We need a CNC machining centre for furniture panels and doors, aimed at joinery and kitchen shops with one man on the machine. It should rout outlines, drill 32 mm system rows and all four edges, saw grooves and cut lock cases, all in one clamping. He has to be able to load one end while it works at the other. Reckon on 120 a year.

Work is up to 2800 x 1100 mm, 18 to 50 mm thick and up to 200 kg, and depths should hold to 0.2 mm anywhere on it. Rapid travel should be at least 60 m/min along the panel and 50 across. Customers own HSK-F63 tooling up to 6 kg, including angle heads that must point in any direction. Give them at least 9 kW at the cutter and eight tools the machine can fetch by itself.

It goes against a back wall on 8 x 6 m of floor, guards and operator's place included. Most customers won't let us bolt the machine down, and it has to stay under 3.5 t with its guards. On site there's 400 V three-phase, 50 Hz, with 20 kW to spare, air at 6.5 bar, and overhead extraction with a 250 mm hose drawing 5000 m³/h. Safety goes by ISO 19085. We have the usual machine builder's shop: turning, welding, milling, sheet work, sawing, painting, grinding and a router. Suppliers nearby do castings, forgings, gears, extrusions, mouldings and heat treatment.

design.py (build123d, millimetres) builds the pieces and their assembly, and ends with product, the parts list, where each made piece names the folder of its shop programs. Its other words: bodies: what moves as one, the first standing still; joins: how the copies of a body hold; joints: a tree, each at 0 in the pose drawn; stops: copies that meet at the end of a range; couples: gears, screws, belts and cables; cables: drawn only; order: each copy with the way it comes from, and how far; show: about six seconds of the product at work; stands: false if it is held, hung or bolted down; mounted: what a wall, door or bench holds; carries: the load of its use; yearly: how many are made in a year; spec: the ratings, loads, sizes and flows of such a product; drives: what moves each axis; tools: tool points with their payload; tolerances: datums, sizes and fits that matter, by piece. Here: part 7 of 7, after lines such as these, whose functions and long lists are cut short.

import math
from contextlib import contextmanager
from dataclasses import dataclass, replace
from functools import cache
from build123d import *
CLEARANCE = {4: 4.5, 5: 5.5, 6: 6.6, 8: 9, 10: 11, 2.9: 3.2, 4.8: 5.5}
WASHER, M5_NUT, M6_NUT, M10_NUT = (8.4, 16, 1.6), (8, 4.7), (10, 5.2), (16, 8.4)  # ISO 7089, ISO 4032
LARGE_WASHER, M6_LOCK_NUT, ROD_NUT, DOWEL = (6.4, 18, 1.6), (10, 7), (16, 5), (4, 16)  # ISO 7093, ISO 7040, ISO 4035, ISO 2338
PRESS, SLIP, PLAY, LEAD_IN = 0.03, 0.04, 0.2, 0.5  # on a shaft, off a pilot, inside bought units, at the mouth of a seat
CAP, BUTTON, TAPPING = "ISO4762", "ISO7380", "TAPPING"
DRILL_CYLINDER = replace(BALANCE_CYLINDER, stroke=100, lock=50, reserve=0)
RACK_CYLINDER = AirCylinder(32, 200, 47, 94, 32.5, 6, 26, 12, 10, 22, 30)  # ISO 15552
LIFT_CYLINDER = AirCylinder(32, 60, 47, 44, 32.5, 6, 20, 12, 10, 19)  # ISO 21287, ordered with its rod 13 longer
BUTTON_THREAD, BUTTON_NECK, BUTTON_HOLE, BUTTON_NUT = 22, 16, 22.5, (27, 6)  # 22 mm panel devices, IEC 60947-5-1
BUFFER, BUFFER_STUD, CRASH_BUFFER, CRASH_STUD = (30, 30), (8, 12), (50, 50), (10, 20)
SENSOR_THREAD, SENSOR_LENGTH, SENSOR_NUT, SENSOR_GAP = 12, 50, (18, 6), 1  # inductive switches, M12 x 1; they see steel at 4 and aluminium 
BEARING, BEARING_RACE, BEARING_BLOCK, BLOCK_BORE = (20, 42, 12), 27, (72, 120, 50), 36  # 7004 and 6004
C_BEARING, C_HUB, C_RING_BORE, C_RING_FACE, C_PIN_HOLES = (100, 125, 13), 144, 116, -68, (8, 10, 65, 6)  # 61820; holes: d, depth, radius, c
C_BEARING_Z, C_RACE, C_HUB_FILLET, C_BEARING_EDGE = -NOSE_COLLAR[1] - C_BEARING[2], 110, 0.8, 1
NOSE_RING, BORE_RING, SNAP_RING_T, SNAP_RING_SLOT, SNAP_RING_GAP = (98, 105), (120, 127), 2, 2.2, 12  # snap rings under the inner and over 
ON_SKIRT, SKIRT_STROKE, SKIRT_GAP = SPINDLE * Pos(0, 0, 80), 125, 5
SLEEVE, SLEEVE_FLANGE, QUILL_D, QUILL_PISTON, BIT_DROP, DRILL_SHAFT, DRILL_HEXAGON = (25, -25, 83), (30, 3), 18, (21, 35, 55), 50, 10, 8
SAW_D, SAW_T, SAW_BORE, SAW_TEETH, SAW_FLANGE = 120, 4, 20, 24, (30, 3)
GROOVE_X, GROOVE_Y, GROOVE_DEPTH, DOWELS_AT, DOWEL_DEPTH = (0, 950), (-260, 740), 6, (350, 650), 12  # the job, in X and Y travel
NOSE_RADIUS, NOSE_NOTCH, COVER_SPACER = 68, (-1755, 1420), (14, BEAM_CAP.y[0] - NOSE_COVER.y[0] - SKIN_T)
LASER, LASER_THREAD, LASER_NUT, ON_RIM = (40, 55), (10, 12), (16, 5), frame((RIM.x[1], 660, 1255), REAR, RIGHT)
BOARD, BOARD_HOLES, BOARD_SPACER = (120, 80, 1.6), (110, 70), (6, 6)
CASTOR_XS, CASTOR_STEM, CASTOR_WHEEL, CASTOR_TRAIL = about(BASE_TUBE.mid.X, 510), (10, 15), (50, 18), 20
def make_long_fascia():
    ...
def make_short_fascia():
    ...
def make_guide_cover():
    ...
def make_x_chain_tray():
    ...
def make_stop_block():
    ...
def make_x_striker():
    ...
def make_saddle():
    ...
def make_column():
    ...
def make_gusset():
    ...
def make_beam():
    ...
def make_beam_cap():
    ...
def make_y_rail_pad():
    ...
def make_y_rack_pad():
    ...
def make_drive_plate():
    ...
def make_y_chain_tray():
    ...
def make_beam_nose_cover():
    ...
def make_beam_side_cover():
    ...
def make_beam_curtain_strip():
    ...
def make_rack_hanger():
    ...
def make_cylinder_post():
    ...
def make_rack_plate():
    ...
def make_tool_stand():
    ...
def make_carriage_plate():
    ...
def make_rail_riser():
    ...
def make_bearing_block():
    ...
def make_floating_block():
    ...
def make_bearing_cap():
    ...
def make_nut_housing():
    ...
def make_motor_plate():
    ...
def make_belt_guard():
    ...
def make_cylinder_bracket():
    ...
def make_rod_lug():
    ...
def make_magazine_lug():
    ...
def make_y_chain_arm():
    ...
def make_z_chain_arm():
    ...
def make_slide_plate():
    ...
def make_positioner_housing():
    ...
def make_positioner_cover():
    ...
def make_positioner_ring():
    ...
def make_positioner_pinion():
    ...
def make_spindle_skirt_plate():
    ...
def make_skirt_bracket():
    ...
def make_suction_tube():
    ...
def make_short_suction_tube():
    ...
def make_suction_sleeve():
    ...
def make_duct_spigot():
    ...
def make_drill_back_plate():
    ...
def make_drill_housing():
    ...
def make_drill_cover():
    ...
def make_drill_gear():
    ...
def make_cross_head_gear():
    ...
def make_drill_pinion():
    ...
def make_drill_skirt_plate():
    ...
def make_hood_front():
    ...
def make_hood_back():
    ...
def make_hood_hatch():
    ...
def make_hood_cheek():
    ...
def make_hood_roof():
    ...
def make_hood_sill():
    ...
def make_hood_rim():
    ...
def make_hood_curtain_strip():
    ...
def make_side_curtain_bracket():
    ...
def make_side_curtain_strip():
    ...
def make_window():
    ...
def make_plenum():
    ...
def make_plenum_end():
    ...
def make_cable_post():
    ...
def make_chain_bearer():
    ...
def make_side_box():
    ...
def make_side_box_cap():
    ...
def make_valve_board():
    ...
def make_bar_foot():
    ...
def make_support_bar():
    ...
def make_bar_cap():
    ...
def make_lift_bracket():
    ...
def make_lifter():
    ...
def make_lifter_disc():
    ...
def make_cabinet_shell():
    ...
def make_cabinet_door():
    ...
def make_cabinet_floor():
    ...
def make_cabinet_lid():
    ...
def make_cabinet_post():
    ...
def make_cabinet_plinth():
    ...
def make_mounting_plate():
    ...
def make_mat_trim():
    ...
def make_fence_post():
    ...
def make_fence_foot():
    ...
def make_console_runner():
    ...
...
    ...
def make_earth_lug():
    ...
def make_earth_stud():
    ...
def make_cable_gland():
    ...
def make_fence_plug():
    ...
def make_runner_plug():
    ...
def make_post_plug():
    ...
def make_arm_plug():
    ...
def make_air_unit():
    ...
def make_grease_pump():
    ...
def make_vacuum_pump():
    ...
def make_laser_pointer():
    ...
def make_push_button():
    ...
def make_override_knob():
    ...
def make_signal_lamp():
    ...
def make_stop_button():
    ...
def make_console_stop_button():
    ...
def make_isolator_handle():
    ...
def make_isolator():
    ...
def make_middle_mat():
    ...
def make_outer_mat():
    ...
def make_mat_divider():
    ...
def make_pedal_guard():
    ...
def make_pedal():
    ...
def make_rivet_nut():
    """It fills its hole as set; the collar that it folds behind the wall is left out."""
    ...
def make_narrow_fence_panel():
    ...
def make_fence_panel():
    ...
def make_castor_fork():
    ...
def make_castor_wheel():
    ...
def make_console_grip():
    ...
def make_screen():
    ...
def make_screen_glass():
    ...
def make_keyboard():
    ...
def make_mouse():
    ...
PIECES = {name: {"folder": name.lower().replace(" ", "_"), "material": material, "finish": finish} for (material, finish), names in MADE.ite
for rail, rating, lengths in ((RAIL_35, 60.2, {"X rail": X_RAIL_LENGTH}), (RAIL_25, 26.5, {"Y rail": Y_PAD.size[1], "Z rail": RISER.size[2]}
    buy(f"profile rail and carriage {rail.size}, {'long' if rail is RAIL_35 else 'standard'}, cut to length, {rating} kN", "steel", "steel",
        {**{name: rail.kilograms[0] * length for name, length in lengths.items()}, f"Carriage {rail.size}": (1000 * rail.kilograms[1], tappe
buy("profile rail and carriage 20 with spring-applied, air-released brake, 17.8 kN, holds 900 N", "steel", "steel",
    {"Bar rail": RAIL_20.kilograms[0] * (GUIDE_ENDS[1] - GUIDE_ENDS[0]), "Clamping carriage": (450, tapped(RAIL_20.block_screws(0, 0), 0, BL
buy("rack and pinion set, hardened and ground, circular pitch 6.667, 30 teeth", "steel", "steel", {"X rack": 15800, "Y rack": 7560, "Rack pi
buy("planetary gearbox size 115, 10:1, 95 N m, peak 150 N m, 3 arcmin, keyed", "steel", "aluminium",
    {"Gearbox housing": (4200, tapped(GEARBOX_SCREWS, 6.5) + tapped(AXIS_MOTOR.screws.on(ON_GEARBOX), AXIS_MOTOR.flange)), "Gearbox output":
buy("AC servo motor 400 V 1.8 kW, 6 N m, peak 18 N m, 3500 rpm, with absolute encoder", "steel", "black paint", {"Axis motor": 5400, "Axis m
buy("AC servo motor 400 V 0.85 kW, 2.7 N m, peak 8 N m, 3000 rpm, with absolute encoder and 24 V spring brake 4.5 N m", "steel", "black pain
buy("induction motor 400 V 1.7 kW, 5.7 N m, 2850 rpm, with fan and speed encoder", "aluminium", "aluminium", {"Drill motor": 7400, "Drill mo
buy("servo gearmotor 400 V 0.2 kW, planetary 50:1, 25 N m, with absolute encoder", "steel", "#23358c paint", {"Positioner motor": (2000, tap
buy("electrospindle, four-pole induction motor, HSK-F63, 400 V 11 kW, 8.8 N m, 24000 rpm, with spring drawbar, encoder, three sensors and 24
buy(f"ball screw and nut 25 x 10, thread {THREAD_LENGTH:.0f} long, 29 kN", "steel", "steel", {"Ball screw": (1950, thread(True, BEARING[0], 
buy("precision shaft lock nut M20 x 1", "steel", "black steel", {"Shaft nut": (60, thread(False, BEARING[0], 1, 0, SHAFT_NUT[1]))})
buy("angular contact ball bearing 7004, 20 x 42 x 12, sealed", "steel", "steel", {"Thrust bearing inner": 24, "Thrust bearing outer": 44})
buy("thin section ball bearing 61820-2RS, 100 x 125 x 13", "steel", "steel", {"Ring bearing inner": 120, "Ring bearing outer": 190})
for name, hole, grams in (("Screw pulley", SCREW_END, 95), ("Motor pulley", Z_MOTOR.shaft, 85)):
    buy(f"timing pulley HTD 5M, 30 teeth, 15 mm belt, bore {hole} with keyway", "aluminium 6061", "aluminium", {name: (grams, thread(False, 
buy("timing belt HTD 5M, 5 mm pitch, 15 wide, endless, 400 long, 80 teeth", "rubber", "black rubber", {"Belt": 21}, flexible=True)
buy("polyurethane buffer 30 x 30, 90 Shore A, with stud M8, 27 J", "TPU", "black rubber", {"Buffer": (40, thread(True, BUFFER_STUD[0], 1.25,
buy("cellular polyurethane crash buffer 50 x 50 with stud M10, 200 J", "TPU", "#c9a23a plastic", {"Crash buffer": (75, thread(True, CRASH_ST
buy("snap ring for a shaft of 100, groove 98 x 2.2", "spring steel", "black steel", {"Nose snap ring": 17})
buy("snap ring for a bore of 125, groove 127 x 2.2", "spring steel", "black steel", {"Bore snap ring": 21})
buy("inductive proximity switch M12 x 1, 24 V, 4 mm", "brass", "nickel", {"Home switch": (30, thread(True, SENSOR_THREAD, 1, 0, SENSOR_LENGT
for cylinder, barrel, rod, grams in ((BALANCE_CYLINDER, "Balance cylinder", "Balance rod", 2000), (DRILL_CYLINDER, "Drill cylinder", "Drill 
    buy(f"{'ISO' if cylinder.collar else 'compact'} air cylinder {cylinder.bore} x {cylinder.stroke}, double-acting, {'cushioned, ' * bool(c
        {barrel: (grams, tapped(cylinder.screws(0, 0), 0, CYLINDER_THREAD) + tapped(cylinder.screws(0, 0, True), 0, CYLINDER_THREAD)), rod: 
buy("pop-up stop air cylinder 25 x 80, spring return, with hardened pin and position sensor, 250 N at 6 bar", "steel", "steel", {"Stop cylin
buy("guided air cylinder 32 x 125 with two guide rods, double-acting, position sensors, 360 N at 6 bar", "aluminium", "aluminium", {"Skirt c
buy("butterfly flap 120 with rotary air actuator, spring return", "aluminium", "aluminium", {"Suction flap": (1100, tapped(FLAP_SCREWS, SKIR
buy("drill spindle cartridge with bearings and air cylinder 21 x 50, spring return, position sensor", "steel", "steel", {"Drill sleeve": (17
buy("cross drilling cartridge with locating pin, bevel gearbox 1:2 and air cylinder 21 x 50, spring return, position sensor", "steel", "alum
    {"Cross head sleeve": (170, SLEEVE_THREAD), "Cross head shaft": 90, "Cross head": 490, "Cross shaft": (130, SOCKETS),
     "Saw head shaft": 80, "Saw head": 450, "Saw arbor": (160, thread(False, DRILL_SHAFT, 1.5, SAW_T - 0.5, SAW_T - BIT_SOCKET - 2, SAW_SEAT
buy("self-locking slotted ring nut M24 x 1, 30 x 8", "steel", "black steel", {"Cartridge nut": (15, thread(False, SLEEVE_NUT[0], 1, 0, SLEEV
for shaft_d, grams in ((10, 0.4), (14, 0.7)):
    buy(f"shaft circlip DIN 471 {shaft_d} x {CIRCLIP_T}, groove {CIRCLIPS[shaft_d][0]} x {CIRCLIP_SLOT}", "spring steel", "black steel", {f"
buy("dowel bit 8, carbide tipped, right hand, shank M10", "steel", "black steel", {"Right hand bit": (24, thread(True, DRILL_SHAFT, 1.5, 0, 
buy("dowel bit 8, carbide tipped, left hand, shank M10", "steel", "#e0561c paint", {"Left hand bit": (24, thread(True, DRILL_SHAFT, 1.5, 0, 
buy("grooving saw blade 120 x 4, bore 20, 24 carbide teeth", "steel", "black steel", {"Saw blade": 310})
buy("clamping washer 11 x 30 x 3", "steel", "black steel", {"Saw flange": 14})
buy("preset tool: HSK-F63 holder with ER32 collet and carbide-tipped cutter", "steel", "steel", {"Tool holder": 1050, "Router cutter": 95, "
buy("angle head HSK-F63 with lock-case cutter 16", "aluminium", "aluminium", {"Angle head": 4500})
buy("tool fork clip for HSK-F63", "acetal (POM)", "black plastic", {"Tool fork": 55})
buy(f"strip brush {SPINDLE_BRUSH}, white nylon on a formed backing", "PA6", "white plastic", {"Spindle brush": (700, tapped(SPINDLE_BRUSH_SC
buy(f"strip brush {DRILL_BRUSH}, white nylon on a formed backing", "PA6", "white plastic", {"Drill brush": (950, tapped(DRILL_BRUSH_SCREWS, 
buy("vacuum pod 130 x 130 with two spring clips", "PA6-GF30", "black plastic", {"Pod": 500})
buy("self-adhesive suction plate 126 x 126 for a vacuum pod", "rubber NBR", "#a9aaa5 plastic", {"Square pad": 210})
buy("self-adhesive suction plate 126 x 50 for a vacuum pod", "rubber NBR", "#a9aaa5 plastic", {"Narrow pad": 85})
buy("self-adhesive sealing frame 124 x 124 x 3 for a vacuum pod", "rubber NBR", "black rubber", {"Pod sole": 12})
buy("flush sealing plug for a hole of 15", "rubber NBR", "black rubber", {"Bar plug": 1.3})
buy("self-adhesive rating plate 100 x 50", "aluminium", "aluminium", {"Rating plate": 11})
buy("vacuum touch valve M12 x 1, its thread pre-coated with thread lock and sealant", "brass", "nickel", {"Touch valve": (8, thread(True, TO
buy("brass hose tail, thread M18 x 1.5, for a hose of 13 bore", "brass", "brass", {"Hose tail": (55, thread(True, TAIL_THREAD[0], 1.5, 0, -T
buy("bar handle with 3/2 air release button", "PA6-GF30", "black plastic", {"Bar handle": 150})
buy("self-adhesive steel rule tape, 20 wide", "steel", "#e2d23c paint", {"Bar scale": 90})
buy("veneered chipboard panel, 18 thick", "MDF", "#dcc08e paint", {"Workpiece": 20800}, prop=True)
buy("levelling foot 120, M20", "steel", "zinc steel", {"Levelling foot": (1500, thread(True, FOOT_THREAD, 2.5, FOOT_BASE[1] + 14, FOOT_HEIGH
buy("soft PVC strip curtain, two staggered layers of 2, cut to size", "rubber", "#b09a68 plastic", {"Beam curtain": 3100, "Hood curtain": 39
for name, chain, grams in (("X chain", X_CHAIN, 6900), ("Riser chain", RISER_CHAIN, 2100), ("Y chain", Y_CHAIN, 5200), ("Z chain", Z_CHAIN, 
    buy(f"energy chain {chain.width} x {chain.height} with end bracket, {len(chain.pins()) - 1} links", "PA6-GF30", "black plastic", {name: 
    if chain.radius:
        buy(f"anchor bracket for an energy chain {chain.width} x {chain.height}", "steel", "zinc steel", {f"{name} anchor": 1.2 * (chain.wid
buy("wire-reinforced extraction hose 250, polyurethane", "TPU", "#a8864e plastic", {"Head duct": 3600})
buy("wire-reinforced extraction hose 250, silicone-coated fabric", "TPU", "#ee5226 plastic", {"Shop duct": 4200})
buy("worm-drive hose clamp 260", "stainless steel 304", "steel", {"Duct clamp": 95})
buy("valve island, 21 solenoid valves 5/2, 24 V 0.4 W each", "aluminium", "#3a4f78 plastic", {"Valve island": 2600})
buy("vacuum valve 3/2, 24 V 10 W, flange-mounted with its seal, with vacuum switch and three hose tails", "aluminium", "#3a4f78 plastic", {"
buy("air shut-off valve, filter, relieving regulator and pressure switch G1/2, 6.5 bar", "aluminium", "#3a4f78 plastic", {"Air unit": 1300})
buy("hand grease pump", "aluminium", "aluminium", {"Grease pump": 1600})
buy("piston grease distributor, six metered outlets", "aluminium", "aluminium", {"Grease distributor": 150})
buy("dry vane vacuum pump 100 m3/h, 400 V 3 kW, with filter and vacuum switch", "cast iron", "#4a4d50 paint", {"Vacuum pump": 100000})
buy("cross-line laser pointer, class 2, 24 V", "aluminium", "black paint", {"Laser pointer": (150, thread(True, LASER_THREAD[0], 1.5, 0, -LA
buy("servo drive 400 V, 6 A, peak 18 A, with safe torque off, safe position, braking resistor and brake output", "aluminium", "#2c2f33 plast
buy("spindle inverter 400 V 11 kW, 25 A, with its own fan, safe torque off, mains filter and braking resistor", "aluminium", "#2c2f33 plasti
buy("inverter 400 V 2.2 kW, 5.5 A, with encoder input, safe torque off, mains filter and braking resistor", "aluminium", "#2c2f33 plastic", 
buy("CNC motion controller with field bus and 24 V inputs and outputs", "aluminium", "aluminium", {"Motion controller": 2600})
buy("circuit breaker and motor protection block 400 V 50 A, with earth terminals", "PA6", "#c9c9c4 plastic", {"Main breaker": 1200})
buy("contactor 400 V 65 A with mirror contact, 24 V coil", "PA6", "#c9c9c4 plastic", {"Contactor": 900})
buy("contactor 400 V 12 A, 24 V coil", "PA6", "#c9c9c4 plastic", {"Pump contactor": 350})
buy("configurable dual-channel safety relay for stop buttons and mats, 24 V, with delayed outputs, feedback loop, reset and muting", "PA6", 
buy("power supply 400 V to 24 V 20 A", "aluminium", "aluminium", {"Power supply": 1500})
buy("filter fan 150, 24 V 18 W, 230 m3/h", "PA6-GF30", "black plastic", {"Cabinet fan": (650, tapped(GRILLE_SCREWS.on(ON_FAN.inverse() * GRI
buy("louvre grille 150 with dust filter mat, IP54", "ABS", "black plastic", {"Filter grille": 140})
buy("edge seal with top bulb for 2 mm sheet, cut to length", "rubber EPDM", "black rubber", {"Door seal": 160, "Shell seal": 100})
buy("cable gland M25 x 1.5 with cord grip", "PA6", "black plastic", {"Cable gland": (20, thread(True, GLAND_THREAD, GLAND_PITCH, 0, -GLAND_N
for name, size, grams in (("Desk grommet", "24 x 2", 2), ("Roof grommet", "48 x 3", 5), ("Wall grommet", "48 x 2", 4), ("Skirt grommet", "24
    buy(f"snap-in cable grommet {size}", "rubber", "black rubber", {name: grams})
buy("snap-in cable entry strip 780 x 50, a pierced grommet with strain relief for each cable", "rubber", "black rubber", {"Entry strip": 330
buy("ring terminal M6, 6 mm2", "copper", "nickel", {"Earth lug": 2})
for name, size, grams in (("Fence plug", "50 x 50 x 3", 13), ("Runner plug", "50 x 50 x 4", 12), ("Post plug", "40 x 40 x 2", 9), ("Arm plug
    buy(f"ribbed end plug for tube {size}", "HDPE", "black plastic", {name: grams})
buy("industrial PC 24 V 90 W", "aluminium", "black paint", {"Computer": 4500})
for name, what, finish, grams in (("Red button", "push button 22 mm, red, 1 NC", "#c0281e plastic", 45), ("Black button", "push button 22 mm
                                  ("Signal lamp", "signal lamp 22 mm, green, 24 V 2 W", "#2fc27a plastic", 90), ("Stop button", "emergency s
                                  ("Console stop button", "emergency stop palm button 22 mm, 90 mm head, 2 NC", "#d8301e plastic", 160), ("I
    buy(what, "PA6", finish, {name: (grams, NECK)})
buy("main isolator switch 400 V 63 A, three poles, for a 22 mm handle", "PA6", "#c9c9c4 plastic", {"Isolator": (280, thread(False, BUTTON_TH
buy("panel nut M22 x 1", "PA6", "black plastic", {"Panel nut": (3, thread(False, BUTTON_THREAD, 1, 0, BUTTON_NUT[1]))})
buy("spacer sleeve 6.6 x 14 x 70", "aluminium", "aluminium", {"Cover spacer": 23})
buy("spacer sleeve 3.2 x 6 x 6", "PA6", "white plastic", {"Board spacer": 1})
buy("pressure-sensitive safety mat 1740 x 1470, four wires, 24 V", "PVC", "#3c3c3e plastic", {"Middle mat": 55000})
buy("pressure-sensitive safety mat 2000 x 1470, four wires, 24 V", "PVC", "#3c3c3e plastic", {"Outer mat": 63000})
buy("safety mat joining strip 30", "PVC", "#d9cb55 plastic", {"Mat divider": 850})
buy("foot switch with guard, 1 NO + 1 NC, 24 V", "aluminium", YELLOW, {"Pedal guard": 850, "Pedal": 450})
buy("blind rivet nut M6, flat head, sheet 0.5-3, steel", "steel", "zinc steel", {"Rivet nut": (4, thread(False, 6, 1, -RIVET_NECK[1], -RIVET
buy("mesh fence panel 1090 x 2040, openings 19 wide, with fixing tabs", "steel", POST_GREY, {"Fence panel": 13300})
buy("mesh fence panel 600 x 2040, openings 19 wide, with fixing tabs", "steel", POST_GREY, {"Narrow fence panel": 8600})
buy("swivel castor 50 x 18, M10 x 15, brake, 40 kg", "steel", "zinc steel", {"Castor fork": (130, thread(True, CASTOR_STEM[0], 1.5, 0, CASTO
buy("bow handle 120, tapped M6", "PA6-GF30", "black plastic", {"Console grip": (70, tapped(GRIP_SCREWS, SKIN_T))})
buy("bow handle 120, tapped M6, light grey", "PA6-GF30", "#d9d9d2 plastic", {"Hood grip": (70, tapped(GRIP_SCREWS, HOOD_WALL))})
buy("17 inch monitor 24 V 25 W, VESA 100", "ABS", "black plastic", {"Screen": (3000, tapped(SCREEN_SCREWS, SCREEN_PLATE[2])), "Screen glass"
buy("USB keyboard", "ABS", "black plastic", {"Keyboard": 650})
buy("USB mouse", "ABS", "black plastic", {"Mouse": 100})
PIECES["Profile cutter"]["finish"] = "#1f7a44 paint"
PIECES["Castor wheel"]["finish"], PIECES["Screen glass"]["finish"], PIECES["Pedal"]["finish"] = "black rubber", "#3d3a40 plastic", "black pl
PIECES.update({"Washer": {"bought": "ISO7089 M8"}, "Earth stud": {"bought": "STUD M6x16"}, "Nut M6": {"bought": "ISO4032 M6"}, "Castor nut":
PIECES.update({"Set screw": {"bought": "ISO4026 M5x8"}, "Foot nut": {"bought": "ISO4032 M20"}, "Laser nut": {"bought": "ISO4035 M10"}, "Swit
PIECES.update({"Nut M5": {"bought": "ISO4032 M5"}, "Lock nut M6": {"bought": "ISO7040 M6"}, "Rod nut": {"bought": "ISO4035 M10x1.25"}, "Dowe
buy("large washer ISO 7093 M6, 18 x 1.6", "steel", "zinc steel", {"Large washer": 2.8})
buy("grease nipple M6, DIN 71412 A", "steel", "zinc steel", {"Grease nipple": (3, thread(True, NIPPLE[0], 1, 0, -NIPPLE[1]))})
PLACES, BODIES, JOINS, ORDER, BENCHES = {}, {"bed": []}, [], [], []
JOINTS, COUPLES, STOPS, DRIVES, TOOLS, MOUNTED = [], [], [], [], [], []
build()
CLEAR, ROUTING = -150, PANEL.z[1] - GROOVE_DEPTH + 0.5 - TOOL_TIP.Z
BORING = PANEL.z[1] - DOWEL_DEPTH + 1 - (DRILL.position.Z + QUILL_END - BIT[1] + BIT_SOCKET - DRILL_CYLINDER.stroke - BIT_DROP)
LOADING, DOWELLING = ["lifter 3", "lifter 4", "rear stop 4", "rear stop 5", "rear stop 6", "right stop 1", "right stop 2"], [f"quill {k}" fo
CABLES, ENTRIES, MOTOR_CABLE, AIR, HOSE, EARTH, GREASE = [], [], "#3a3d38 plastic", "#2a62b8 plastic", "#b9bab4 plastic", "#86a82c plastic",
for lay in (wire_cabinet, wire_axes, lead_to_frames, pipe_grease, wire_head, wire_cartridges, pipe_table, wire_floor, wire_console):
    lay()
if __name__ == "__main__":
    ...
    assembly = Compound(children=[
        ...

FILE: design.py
        *[at * make_ring(*WASHER) for at in PLACES["Washer"]],  # Washer
        *[at * make_valve_island() for at in PLACES["Valve island"]],  # Valve island
        *[at * make_vacuum_valve() for at in PLACES["Vacuum valve"]],  # Vacuum valve
        *[at * make_air_unit() for at in PLACES["Air unit"]],  # Air unit
        *[at * make_grease_pump() for at in PLACES["Grease pump"]],  # Grease pump
        *[at * make_earth_lug() for at in PLACES["Earth lug"]],  # Earth lug
        *[at * make_x_chain_tray() for at in PLACES["X chain tray"]],  # X chain tray
        *[at * make_x_chain_anchor() for at in PLACES["X chain anchor"]],  # X chain anchor
        *[at * make_nut(6, *M6_NUT) for at in PLACES["Nut M6"]],  # Nut M6
        *[at * make_tool_stand() for at in PLACES["Tool stand"]],  # Tool stand
        *[at * make_tool_fork() for at in PLACES["Tool fork"]],  # Tool fork
        *[at * make_angle_head() for at in PLACES["Angle head"]],  # Angle head
        *[at * make_long_fascia() for at in PLACES["Long fascia"]],  # Long fascia
        *[at * make_rating_plate() for at in PLACES["Rating plate"]],  # Rating plate
        *[at * make_short_fascia() for at in PLACES["Short fascia"]],  # Short fascia
        *[at * make_signal_lamp() for at in PLACES["Signal lamp"]],  # Signal lamp
        *[at * make_nut(BUTTON_THREAD, *BUTTON_NUT) for at in PLACES["Panel nut"]],  # Panel nut
        *[at * make_stop_button() for at in PLACES["Stop button"]],  # Stop button
        *[at * make_guide_cover() for at in PLACES["Guide cover"]],  # Guide cover
        *[at * make_bar_foot() for at in PLACES["Bar foot"]],  # Bar foot
        *[at * make_support_bar() for at in PLACES["Support bar"]],  # Support bar
        *[at * make_touch_valve() for at in PLACES["Touch valve"]],  # Touch valve
        *[at * make_hose_tail() for at in PLACES["Hose tail"]],  # Hose tail
        *[at * make_bar_cap() for at in PLACES["Bar cap"]],  # Bar cap
        *[at * make_bar_handle() for at in PLACES["Bar handle"]],  # Bar handle
        *[at * make_bar_scale() for at in PLACES["Bar scale"]],  # Bar scale
        *[at * make_lifter() for at in PLACES["Lifter"]],  # Lifter
        *[at * make_lift_cylinder() for at in PLACES["Lift cylinder"]],  # Lift cylinder
        *[at * make_lift_rod() for at in PLACES["Lift rod"]],  # Lift rod
        *[at * make_lift_bracket() for at in PLACES["Lift bracket"]],  # Lift bracket
        *[at * make_lifter_disc() for at in PLACES["Lifter disc"]],  # Lifter disc
        *[at * make_bar_plug() for at in PLACES["Bar plug"]],  # Bar plug
        *[at * make_pod() for at in PLACES["Pod"]],  # Pod
        *[at * make_pod_sole() for at in PLACES["Pod sole"]],  # Pod sole
        *[at * make_square_pad() for at in PLACES["Square pad"]],  # Square pad
        *[at * make_narrow_pad() for at in PLACES["Narrow pad"]],  # Narrow pad
        *[at * make_workpiece() for at in PLACES["Workpiece"]],  # Workpiece
        *[at * make_cabinet_floor() for at in PLACES["Cabinet floor"]],  # Cabinet floor
        *[at * make_cabinet_post() for at in PLACES["Cabinet post"]],  # Cabinet post
        *[at * make_cabinet_plinth() for at in PLACES["Cabinet plinth"]],  # Cabinet plinth
        *[at * make_mounting_plate() for at in PLACES["Mounting plate"]],  # Mounting plate
        *[at * make_main_breaker() for at in PLACES["Main breaker"]],  # Main breaker
        *[at * make_contactor() for at in PLACES["Contactor"]],  # Contactor
        *[at * make_pump_contactor() for at in PLACES["Pump contactor"]],  # Pump contactor
        *[at * make_safety_relay() for at in PLACES["Safety relay"]],  # Safety relay
        *[at * make_power_supply() for at in PLACES["Power supply"]],  # Power supply
        *[at * make_servo_drive() for at in PLACES["Servo drive"]],  # Servo drive
        *[at * make_spindle_inverter() for at in PLACES["Spindle inverter"]],  # Spindle inverter
        *[at * make_drill_inverter() for at in PLACES["Drill inverter"]],  # Drill inverter
        *[at * make_motion_controller() for at in PLACES["Motion controller"]],  # Motion controller
        *[at * make_cabinet_shell() for at in PLACES["Cabinet shell"]],  # Cabinet shell
        *[at * make_shell_seal() for at in PLACES["Shell seal"]],  # Shell seal
        *[at * make_earth_stud() for at in PLACES["Earth stud"]],  # Earth stud
        *[at * make_entry_strip() for at in PLACES["Entry strip"]],  # Entry strip
        *[at * make_cabinet_fan() for at in PLACES["Cabinet fan"]],  # Cabinet fan
        *[at * make_filter_grille() for at in PLACES["Filter grille"]],  # Filter grille
        *[at * make_nut(5, *M5_NUT) for at in PLACES["Nut M5"]],  # Nut M5
        *[at * make_isolator_handle() for at in PLACES["Isolator handle"]],  # Isolator handle
        *[at * make_isolator() for at in PLACES["Isolator"]],  # Isolator
        *[at * make_cabinet_door() for at in PLACES["Cabinet door"]],  # Cabinet door
        *[at * make_door_seal() for at in PLACES["Door seal"]],  # Door seal
        *[at * make_cabinet_lid() for at in PLACES["Cabinet lid"]],  # Cabinet lid
        *[at * make_vacuum_pump() for at in PLACES["Vacuum pump"]],  # Vacuum pump
        *[at * make_saddle() for at in PLACES["Saddle"]],  # Saddle
        *[at * make_column() for at in PLACES["Column"]],  # Column
        *[at * make_gusset() for at in PLACES["Gusset"]],  # Gusset
        *[at * make_beam() for at in PLACES["Beam"]],  # Beam
        *[at * make_beam_cap() for at in PLACES["Beam cap"]],  # Beam cap
        *[at * make_y_rail_pad() for at in PLACES["Y rail pad"]],  # Y rail pad
        *[at * make_y_rack_pad() for at in PLACES["Y rack pad"]],  # Y rack pad
        *[at * make_rack_hanger() for at in PLACES["Rack hanger"]],  # Rack hanger
        *[at * make_cylinder_post() for at in PLACES["Cylinder post"]],  # Cylinder post
        *[at * make_drive_plate() for at in PLACES["Drive plate"]],  # Drive plate
        *[at * make_gearbox_housing() for at in PLACES["Gearbox housing"]],  # Gearbox housing
        *[at * make_gearbox_output() for at in PLACES["Gearbox output"]],  # Gearbox output
        *[at * make_gearbox_input() for at in PLACES["Gearbox input"]],  # Gearbox input
        *[at * make_rack_pinion() for at in PLACES["Rack pinion"]],  # Rack pinion
        *[at * make_axis_motor() for at in PLACES["Axis motor"]],  # Axis motor
        *[at * make_axis_motor_rotor() for at in PLACES["Axis motor rotor"]],  # Axis motor rotor
        *[at * make_set_screw() for at in PLACES["Set screw"]],  # Set screw
        *[at * make_x_striker() for at in PLACES["X striker"]],  # X striker
        *[at * make_grease_distributor() for at in PLACES["Grease distributor"]],  # Grease distributor
        *[at * make_home_switch() for at in PLACES["Home switch"]],  # Home switch
        *[at * make_nut(SENSOR_THREAD, *SENSOR_NUT) for at in PLACES["Switch nut"]],  # Switch nut
        *[at * make_short_rail() for at in PLACES["Short rail"]],  # Short rail
        *[at * make_carriage_20() for at in PLACES["Carriage 20"]],  # Carriage 20
        *[at * make_rack_plate() for at in PLACES["Rack plate"]],  # Rack plate
        *[at * make_magazine_cylinder() for at in PLACES["Magazine cylinder"]],  # Magazine cylinder
        *[at * make_magazine_rod() for at in PLACES["Magazine rod"]],  # Magazine rod
        *[at * make_nut(RACK_CYLINDER.thread, *ROD_NUT) for at in PLACES["Rod nut"]],  # Rod nut
        *[at * make_magazine_lug() for at in PLACES["Magazine lug"]],  # Magazine lug
        *[at * make_tool_holder() for at in PLACES["Tool holder"]],  # Tool holder
        *[at * make_profile_cutter() for at in PLACES["Profile cutter"]],  # Profile cutter
        *[at * make_router_cutter() for at in PLACES["Router cutter"]],  # Router cutter
        *[at * make_y_rail() for at in PLACES["Y rail"]],  # Y rail
        *[at * make_y_rack() for at in PLACES["Y rack"]],  # Y rack
        *[at * make_carriage_25() for at in PLACES["Carriage 25"]],  # Carriage 25
        *[at * make_stop_block() for at in PLACES["Stop block"]],  # Stop block
        *[at * make_y_chain_tray() for at in PLACES["Y chain tray"]],  # Y chain tray
        *[at * make_y_chain_anchor() for at in PLACES["Y chain anchor"]],  # Y chain anchor
        *[at * make_x_chain() for at in PLACES["X chain"]],  # X chain
        *[at * make_riser_chain() for at in PLACES["Riser chain"]],  # Riser chain
        *[at * make_carriage_plate() for at in PLACES["Carriage plate"]],  # Carriage plate
        *[at * make_ball_screw() for at in PLACES["Ball screw"]],  # Ball screw
        *[at * make_ball_nut() for at in PLACES["Ball nut"]],  # Ball nut
        *[at * make_nut_housing() for at in PLACES["Nut housing"]],  # Nut housing
        *[at * make_floating_block() for at in PLACES["Floating block"]],  # Floating block
        *[at * make_buffer(BUFFER, BUFFER_STUD) for at in PLACES["Buffer"]],  # Buffer
        *[at * make_ring(BEARING[0], BEARING_RACE, BEARING[2]) for at in PLACES["Floating bearing inner"]],  # Floating bearing inner
        *[at * make_ring(BEARING_RACE + PLAY, *BEARING[1:]) for at in PLACES["Floating bearing outer"]],  # Floating bearing outer
        *[at * make_bearing_cap() for at in PLACES["Bearing cap"]],  # Bearing cap
        *[at * make_bearing_block() for at in PLACES["Bearing block"]],  # Bearing block
        *[at * make_ring(BEARING[0], BEARING_RACE, BEARING[2]) for at in PLACES["Thrust bearing inner"]],  # Thrust bearing inner
        *[at * make_ring(BEARING_RACE + PLAY, *BEARING[1:]) for at in PLACES["Thrust bearing outer"]],  # Thrust bearing outer
        *[at * make_shaft_nut() for at in PLACES["Shaft nut"]],  # Shaft nut
        *[at * make_screw_pulley() for at in PLACES["Screw pulley"]],  # Screw pulley
        *[at * make_motor_plate() for at in PLACES["Motor plate"]],  # Motor plate
        *[at * make_z_motor() for at in PLACES["Z motor"]],  # Z motor
        *[at * make_z_motor_rotor() for at in PLACES["Z motor rotor"]],  # Z motor rotor
        *[at * make_motor_pulley() for at in PLACES["Motor pulley"]],  # Motor pulley
        *[at * make_belt() for at in PLACES["Belt"]],  # Belt
        *[at * make_belt_guard() for at in PLACES["Belt guard"]],  # Belt guard
        *[at * make_cylinder_bracket() for at in PLACES["Cylinder bracket"]],  # Cylinder bracket
        *[at * make_y_chain_arm() for at in PLACES["Y chain arm"]],  # Y chain arm
        *[at * make_side_curtain_bracket() for at in PLACES["Side curtain bracket"]],  # Side curtain bracket
        *[at * make_side_curtain() for at in PLACES["Side curtain"]],  # Side curtain
        *[at * make_side_curtain_strip() for at in PLACES["Side curtain strip"]],  # Side curtain strip
        *[at * make_y_chain() for at in PLACES["Y chain"]],  # Y chain
        *[at * make_balance_cylinder() for at in PLACES["Balance cylinder"]],  # Balance cylinder
        *[at * make_balance_rod() for at in PLACES["Balance rod"]],  # Balance rod
        *[at * make_rod_lug() for at in PLACES["Rod lug"]],  # Rod lug
        *[at * make_rail_riser() for at in PLACES["Rail riser"]],  # Rail riser
        *[at * make_z_rail() for at in PLACES["Z rail"]],  # Z rail
        *[at * make_slide_plate() for at in PLACES["Slide plate"]],  # Slide plate
        *[at * make_z_chain_arm() for at in PLACES["Z chain arm"]],  # Z chain arm
        *[at * make_electrospindle() for at in PLACES["Electrospindle"]],  # Electrospindle
        *[at * make_spindle_shaft() for at in PLACES["Spindle shaft"]],  # Spindle shaft
        *[at * make_drawbar() for at in PLACES["Drawbar"]],  # Drawbar
        *[at * make_clamping_segment() for at in PLACES["Clamping segment"]],  # Clamping segment
        *[at * make_positioner_housing() for at in PLACES["Positioner housing"]],  # Positioner housing
        *[at * make_positioner_motor() for at in PLACES["Positioner motor"]],  # Positioner motor
        *[at * make_positioner_motor_shaft() for at in PLACES["Positioner motor shaft"]],  # Positioner motor shaft
        *[at * make_positioner_pinion() for at in PLACES["Positioner pinion"]],  # Positioner pinion
        *[at * make_circlip(14) for at in PLACES["Circlip 14"]],  # Circlip 14
        *[at * make_positioner_ring() for at in PLACES["Positioner ring"]],  # Positioner ring
        *[at * make_ring(C_BEARING[0], C_RACE, C_BEARING[2]) for at in PLACES["Ring bearing inner"]],  # Ring bearing inner
        *[at * make_ring_bearing_outer() for at in PLACES["Ring bearing outer"]],  # Ring bearing outer
        *[at * make_snap_ring(*BORE_RING) for at in PLACES["Bore snap ring"]],  # Bore snap ring
        *[at * make_snap_ring(*NOSE_RING) for at in PLACES["Nose snap ring"]],  # Nose snap ring
        *[at * make_positioner_cover() for at in PLACES["Positioner cover"]],  # Positioner cover
        *[at * make_skirt_bracket() for at in PLACES["Skirt bracket"]],  # Skirt bracket
        *[at * make_skirt_cylinder() for at in PLACES["Skirt cylinder"]],  # Skirt cylinder
        *[at * make_skirt_yoke() for at in PLACES["Skirt yoke"]],  # Skirt yoke
        *[at * make_spindle_skirt_plate() for at in PLACES["Spindle skirt plate"]],  # Spindle skirt plate
        *[at * make_suction_flap() for at in PLACES["Suction flap"]],  # Suction flap
        *[at * make_short_suction_tube() for at in PLACES["Short suction tube"]],  # Short suction tube
        *[at * make_spindle_brush() for at in PLACES["Spindle brush"]],  # Spindle brush
        *[at * make_drill_housing() for at in PLACES["Drill housing"]],  # Drill housing
        *[at * make_dowel(*DOWEL) for at in PLACES["Dowel"]],  # Dowel
        *[at * make_drill_back_plate() for at in PLACES["Drill back plate"]],  # Drill back plate
        *[at * make_drill_skirt_plate() for at in PLACES["Drill skirt plate"]],  # Drill skirt plate
        *[at * make_suction_tube() for at in PLACES["Suction tube"]],  # Suction tube
        *[at * make_skirt_grommet() for at in PLACES["Skirt grommet"]],  # Skirt grommet
        *[at * make_drill_sleeve() for at in PLACES["Drill sleeve"]],  # Drill sleeve
        *[at * make_drill_shaft() for at in PLACES["Drill shaft"]],  # Drill shaft
        *[at * make_drill_quill() for at in PLACES["Drill quill"]],  # Drill quill
        *[at * make_boring_bit() for at in PLACES["Right hand bit"]],  # Right hand bit
        *[at * make_boring_bit() for at in PLACES["Left hand bit"]],  # Left hand bit
        *[at * make_cross_head_sleeve() for at in PLACES["Cross head sleeve"]],  # Cross head sleeve
        *[at * make_cross_head_shaft() for at in PLACES["Cross head shaft"]],  # Cross head shaft
        *[at * make_cross_head() for at in PLACES["Cross head"]],  # Cross head
        *[at * make_cross_shaft() for at in PLACES["Cross shaft"]],  # Cross shaft
        *[at * make_saw_head_shaft() for at in PLACES["Saw head shaft"]],  # Saw head shaft
        *[at * make_saw_head() for at in PLACES["Saw head"]],  # Saw head
        *[at * make_saw_arbor() for at in PLACES["Saw arbor"]],  # Saw arbor
        *[at * make_saw_blade() for at in PLACES["Saw blade"]],  # Saw blade
        *[at * make_ring(CLEARANCE[DRILL_SHAFT], *SAW_FLANGE) for at in PLACES["Saw flange"]],  # Saw flange
        *[at * make_cartridge_nut() for at in PLACES["Cartridge nut"]],  # Cartridge nut
        *[at * make_drill_gear() for at in PLACES["Drill gear"]],  # Drill gear
        *[at * make_circlip(10) for at in PLACES["Circlip 10"]],  # Circlip 10
        *[at * make_cross_head_gear() for at in PLACES["Cross head gear"]],  # Cross head gear
        *[at * make_drill_cover() for at in PLACES["Drill cover"]],  # Drill cover
        *[at * make_grease_nipple() for at in PLACES["Grease nipple"]],  # Grease nipple
        *[at * make_drill_motor() for at in PLACES["Drill motor"]],  # Drill motor
        *[at * make_drill_motor_rotor() for at in PLACES["Drill motor rotor"]],  # Drill motor rotor
        *[at * make_drill_pinion() for at in PLACES["Drill pinion"]],  # Drill pinion
        *[at * make_drill_brush() for at in PLACES["Drill brush"]],  # Drill brush
        *[at * make_drill_cylinder() for at in PLACES["Drill cylinder"]],  # Drill cylinder
        *[at * make_drill_cylinder_rod() for at in PLACES["Drill cylinder rod"]],  # Drill cylinder rod
        *[at * make_hood_roof() for at in PLACES["Hood roof"]],  # Hood roof
        *[at * make_plenum() for at in PLACES["Plenum"]],  # Plenum
        *[at * make_plenum_end() for at in PLACES["Plenum end"]],  # Plenum end
        *[at * make_suction_sleeve() for at in PLACES["Suction sleeve"]],  # Suction sleeve
        *[at * make_hood_front() for at in PLACES["Hood front"]],  # Hood front
        *[at * make_hood_back() for at in PLACES["Hood back"]],  # Hood back
        *[at * make_duct_spigot() for at in PLACES["Duct spigot"]],  # Duct spigot
        *[at * make_cable_post() for at in PLACES["Cable post"]],  # Cable post
        *[at * make_chain_bearer() for at in PLACES["Chain bearer"]],  # Chain bearer
        *[at * make_hood_cheek() for at in PLACES["Hood cheek"]],  # Hood cheek
        *[at * make_hood_sill() for at in PLACES["Hood sill"]],  # Hood sill
        *[at * make_hood_rim() for at in PLACES["Hood rim"]],  # Hood rim
        *[at * make_post_plug() for at in PLACES["Post plug"]],  # Post plug
        *[at * make_roof_grommet() for at in PLACES["Roof grommet"]],  # Roof grommet
        *[at * make_wall_grommet() for at in PLACES["Wall grommet"]],  # Wall grommet
        *[at * make_hood_curtain() for at in PLACES["Hood curtain"]],  # Hood curtain
        *[at * make_hood_curtain_strip() for at in PLACES["Hood curtain strip"]],  # Hood curtain strip
        *[at * make_window() for at in PLACES["Window"]],  # Window
        *[at * make_ring(*LARGE_WASHER) for at in PLACES["Large washer"]],  # Large washer
        *[at * make_console_grip() for at in PLACES["Hood grip"]],  # Hood grip
        *[at * make_hood_hatch() for at in PLACES["Hood hatch"]],  # Hood hatch
        *[at * make_z_chain_anchor() for at in PLACES["Z chain anchor"]],  # Z chain anchor
        *[at * make_laser_pointer() for at in PLACES["Laser pointer"]],  # Laser pointer
        *[at * make_nut(LASER_THREAD[0], *LASER_NUT) for at in PLACES["Laser nut"]],  # Laser nut
        *[at * make_valve_board() for at in PLACES["Valve board"]],  # Valve board
        *[at * make_ring(CLEARANCE[2.9], *BOARD_SPACER) for at in PLACES["Board spacer"]],  # Board spacer
        *[at * make_nut(6, *M6_LOCK_NUT) for at in PLACES["Lock nut M6"]],  # Lock nut M6
        *[at * make_side_box() for at in PLACES["Side box"]],  # Side box
        *[at * make_side_box_cap() for at in PLACES["Side box cap"]],  # Side box cap
        *[at * make_z_chain() for at in PLACES["Z chain"]],  # Z chain
        *[at * make_head_duct() for at in PLACES["Head duct"]],  # Head duct
        *[at * make_duct_clamp() for at in PLACES["Duct clamp"]],  # Duct clamp
        *[at * make_shop_duct() for at in PLACES["Shop duct"]],  # Shop duct
        *[at * make_ring(CLEARANCE[6], *COVER_SPACER) for at in PLACES["Cover spacer"]],  # Cover spacer
        *[at * make_beam_curtain() for at in PLACES["Beam curtain"]],  # Beam curtain
        *[at * make_beam_curtain_strip() for at in PLACES["Beam curtain strip"]],  # Beam curtain strip
        *[at * make_beam_nose_cover() for at in PLACES["Beam nose cover"]],  # Beam nose cover
        *[at * make_beam_side_cover() for at in PLACES["Beam side cover"]],  # Beam side cover
        *[at * make_middle_mat() for at in PLACES["Middle mat"]],  # Middle mat
        *[at * make_outer_mat() for at in PLACES["Outer mat"]],  # Outer mat
        *[at * make_mat_divider() for at in PLACES["Mat divider"]],  # Mat divider
        *[at * make_mat_trim() for at in PLACES["Mat trim"]],  # Mat trim
        *[at * make_pedal_guard() for at in PLACES["Pedal guard"]],  # Pedal guard
        *[at * make_pedal() for at in PLACES["Pedal"]],  # Pedal
        *[at * make_fence_foot() for at in PLACES["Fence foot"]],  # Fence foot
        *[at * make_fence_post() for at in PLACES["Fence post"]],  # Fence post
        *[at * make_fence_plug() for at in PLACES["Fence plug"]],  # Fence plug
        *[at * make_rivet_nut() for at in PLACES["Rivet nut"]],  # Rivet nut
        *[at * make_narrow_fence_panel() for at in PLACES["Narrow fence panel"]],  # Narrow fence panel
        *[at * make_fence_panel() for at in PLACES["Fence panel"]],  # Fence panel
        *[at * make_console_cross_tube() for at in PLACES["Console cross tube"]],  # Console cross tube
        *[at * make_console_pedestal() for at in PLACES["Console pedestal"]],  # Console pedestal
        *[at * make_console_runner() for at in PLACES["Console runner"]],  # Console runner
        *[at * make_cable_gland() for at in PLACES["Cable gland"]],  # Cable gland
        *[at * make_castor_fork() for at in PLACES["Castor fork"]],  # Castor fork
        *[at * make_castor_wheel() for at in PLACES["Castor wheel"]],  # Castor wheel
        *[at * make_nut(CASTOR_STEM[0], *M10_NUT) for at in PLACES["Castor nut"]],  # Castor nut
        *[at * make_runner_plug() for at in PLACES["Runner plug"]],  # Runner plug
        *[at * make_console_bearer() for at in PLACES["Console bearer"]],  # Console bearer
        *[at * make_console_tray() for at in PLACES["Console tray"]],  # Console tray
        *[at * make_console_tie() for at in PLACES["Console tie"]],  # Console tie
        *[at * make_desk_grommet() for at in PLACES["Desk grommet"]],  # Desk grommet
        *[at * make_computer() for at in PLACES["Computer"]],  # Computer
        *[at * make_console_top() for at in PLACES["Console top"]],  # Console top
        *[at * make_screen_arm() for at in PLACES["Screen arm"]],  # Screen arm
        *[at * make_screen_plate() for at in PLACES["Screen plate"]],  # Screen plate
        *[at * make_arm_plug() for at in PLACES["Arm plug"]],  # Arm plug
        *[at * make_button_plate() for at in PLACES["Button plate"]],  # Button plate
        *[at * make_push_button() for at in PLACES["Red button"]],  # Red button
        *[at * make_override_knob() for at in PLACES["Override knob"]],  # Override knob
        *[at * make_push_button() for at in PLACES["Black button"]],  # Black button
        *[at * make_console_stop_button() for at in PLACES["Console stop button"]],  # Console stop button
        *[at * make_console_side() for at in PLACES["Console side"]],  # Console side
        *[at * make_console_grip() for at in PLACES["Console grip"]],  # Console grip
        *[at * make_screen() for at in PLACES["Screen"]],  # Screen
        *[at * make_screen_glass() for at in PLACES["Screen glass"]],  # Screen glass
        *[at * make_keyboard() for at in PLACES["Keyboard"]],  # Keyboard
        *[at * make_mouse() for at in PLACES["Mouse"]],  # Mouse
        *[at * make_screw(BUTTON, 4, 12) for at in PLACES["Button screw M4x12"]],  # Button screw M4x12
        *[at * make_screw(BUTTON, 5, 10) for at in PLACES["Button screw M5x10, thread lock"]],  # Button screw M5x10, thread lock
        *[at * make_screw(BUTTON, 5, 12) for at in PLACES["Button screw M5x12, thread lock"]],  # Button screw M5x12, thread lock
        *[at * make_screw(BUTTON, 5, 16) for at in PLACES["Button screw M5x16, thread lock"]],  # Button screw M5x16, thread lock
        *[at * make_screw(BUTTON, 6, 12) for at in PLACES["Button screw M6x12, thread lock"]],  # Button screw M6x12, thread lock
        *[at * make_screw(BUTTON, 6, 16) for at in PLACES["Button screw M6x16, thread lock"]],  # Button screw M6x16, thread lock
        *[at * make_screw(BUTTON, 6, 20) for at in PLACES["Button screw M6x20"]],  # Button screw M6x20
        *[at * make_screw(BUTTON, 6, 20) for at in PLACES["Button screw M6x20, thread lock"]],  # Button screw M6x20, thread lock
        *[at * make_screw(CAP, 10, 20) for at in PLACES["Cap screw M10x20"]],  # Cap screw M10x20
        *[at * make_screw(CAP, 10, 35) for at in PLACES["Cap screw M10x35"]],  # Cap screw M10x35
        *[at * make_screw(CAP, 10, 50) for at in PLACES["Cap screw M10x50"]],  # Cap screw M10x50
        *[at * make_screw(CAP, 5, 12) for at in PLACES["Cap screw M5x12"]],  # Cap screw M5x12
        *[at * make_screw(CAP, 5, 16) for at in PLACES["Cap screw M5x16"]],  # Cap screw M5x16
        *[at * make_screw(CAP, 5, 20) for at in PLACES["Cap screw M5x20"]],  # Cap screw M5x20
        *[at * make_screw(CAP, 5, 25) for at in PLACES["Cap screw M5x25"]],  # Cap screw M5x25
        *[at * make_screw(CAP, 6, 16) for at in PLACES["Cap screw M6x16"]],  # Cap screw M6x16
        *[at * make_screw(CAP, 6, 20) for at in PLACES["Cap screw M6x20"]],  # Cap screw M6x20
        *[at * make_screw(CAP, 6, 25) for at in PLACES["Cap screw M6x25"]],  # Cap screw M6x25
        *[at * make_screw(CAP, 6, 40) for at in PLACES["Cap screw M6x40"]],  # Cap screw M6x40
        *[at * make_screw(CAP, 6, 60) for at in PLACES["Cap screw M6x60"]],  # Cap screw M6x60
        *[at * make_screw(CAP, 6, 80) for at in PLACES["Cap screw M6x80"]],  # Cap screw M6x80
        *[at * make_screw(CAP, 8, 12) for at in PLACES["Cap screw M8x12"]],  # Cap screw M8x12
        *[at * make_screw(CAP, 8, 130) for at in PLACES["Cap screw M8x130"]],  # Cap screw M8x130
        *[at * make_screw(CAP, 8, 20) for at in PLACES["Cap screw M8x20"]],  # Cap screw M8x20
        *[at * make_screw(CAP, 8, 25) for at in PLACES["Cap screw M8x25"]],  # Cap screw M8x25
        *[at * make_screw(CAP, 8, 30) for at in PLACES["Cap screw M8x30"]],  # Cap screw M8x30
        *[at * make_screw(CAP, 8, 35) for at in PLACES["Cap screw M8x35"]],  # Cap screw M8x35
        *[at * make_screw(CAP, 8, 40) for at in PLACES["Cap screw M8x40"]],  # Cap screw M8x40
        *[at * make_screw(TAPPING, 2.9, 13) for at in PLACES["Tapping screw 2.9x13"]],  # Tapping screw 2.9x13
        *[at * make_screw(TAPPING, 4.8, 13) for at in PLACES["Tapping screw 4.8x13"]],  # Tapping screw 4.8x13
    ])

product = {
    "name": "CNC machining centre",
    "yearly": 120,

    "pieces": PIECES,
    "bodies": BODIES,
    "joins": JOINS,
    "joints": JOINTS,
    "stops": STOPS,
    "couples": COUPLES,
    "drives": DRIVES,
    "tools": TOOLS,
    # Supply rails
    #   400 V three-phase, 50 A: mains, isolator, main breaker with a fused way for each load. Through contactors 1 and 2 in series (65 A each): the four servo drives (6 A, peak 18 A each),
    #     the spindle inverter (25 A) and the drill inverter (5.5 A). Through the pump contactor: the vacuum pump (6 A).
    #   Earth, from the breaker block's terminals: a core in every 400 V cable, and a lead each to the cabinet's door, shell and lid, the bed, the gantry and the carriage. The block's screws earth the mounting plate.
    #   24 V, 20 A, from the power supply: controller, safety relay, the drives' logic and the Z brake (2.5 A), spindle and cabinet fans (1.5 A), valve board (0.5 A), bed valves (0.3 A), vacuum valves (0.8 A), laser, lamp, console (5 A).
    #   Air, 6.5 bar, from the air unit: the bed's valve island (stops, lifters, tool rack, and a standing feed to the bars' handles, which free their brakes)
    #     and the head's (16 cartridges, drill slide, its rod lock, skirt, flaps, tool release, and a standing feed to the balance cylinder and the spindle's air seal).
    #   Vacuum, 0.7 bar below the air: pump, rear table tube, the field's valve, a hose to each bar, its middle chamber, the touch valves, the pods' soles and pads.
    # Loads
    #   X, Y, Z and positioner motors with their encoders, and the Z brake: servo drives 1 to 4, by one hybrid cable each, 4 x 2.5 mm2 with data and brake pairs.
    #   Spindle with encoder, sensors and fan: its inverter, 4 x 6 mm2 with control cores. Drill motor and its encoder: the drill inverter, 4 x 1.5 mm2 with a pair. The controller runs all six over its bus.
    #   Head valves: the valve board, by the 24 V control cable, which also brings back the Y limit and Z home switches and the cylinders' sensors. X limit switch, pedals, lamp, console: the controller.
    #     The board's outputs stay off until the controller has loaded its registers and raises the enable core; without it the tool stays clamped, the drills go up and the rod lock sets.
    #   Bed valves: the controller's cable to the island, which hands on to both vacuum valves with their switches, the pressure switch and the stops' sensors.
    #   Both stop buttons, the reset button and the three mats, each on its own input: the safety relay. It has a lead to the controller, to each drive and inverter, and to each contactor's coil and mirror contact.
    #     It stops in category 1: the drives brake under power (X from 70 m/min in 0.22 s and 130 mm, Y in 0.08 s and 40 mm); torque goes off and the Z brake sets after 0.4 s, the inverters' after 8 s.
    #     A stop button then also opens both contactors, and nothing restarts without the reset. The pump runs on.
    #     An outer mat is muted while the X drive's safe position holds the head in the far field, so that the near one can be loaded; the middle mat never is.
    "cables": CABLES,
    "order": ORDER,
    "show": [
        {"move": {"y": GROOVE_Y[0], "z": CLEAR, "skirt": SKIRT_STROKE, "spindle": 720, **dict.fromkeys(LOADING, LIFT_CYLINDER.stroke)}, "seconds": 0.5},
        {"move": {"z": ROUTING, "spindle": 1080}, "seconds": 0.3},
        {"move": {"x": GROOVE_X[1], "spindle": 2160}, "seconds": 0.9},
        {"move": {"y": GROOVE_Y[1], "spindle": 3240}, "seconds": 0.9},
        {"move": {"z": CLEAR, "skirt": 0, "positioner": 180, **dict.fromkeys(LOADING, 0)}, "seconds": 0.3},
        {"move": {"x": DOWELS_AT[0], "y": DOWELS_AT[1], "drill block": DRILL_CYLINDER.stroke, "drill rotor": 360, **dict.fromkeys(DOWELLING, BIT_DROP)}, "seconds": 0.7},
        {"move": {"z": BORING, "drill rotor": 720}, "seconds": 0.3},
        {"move": {"z": 0, "positioner": 0, "drill block": 0, **dict.fromkeys(DOWELLING, 0)}, "seconds": 0.4},
        {"move": {"x": 2800, "y": 0}, "seconds": 1.1},
        {"move": {"x": 0}, "seconds": 1.1},
    ],
    "stands": False,
    # Only fence feet and mat trim are anchored, and their anchors aren't drawn; machine, cabinet, pump, mats and console stand on the floor by their weight
    "mounted": MOUNTED,
    "carries": [{"on": ["Support bar-1", "Support bar-2", "Support bar-3"], "newtons": 2000}],
    # The drill cover is screwed down with the motor's pinion in mesh, and the dowels' holes are then reamed through cover and housing
    "tolerances": {"together": [["Drill housing", "Drill cover"]]},
    "spec": {"grams": 3150000, "volts": 400, "watts": 20000},
}
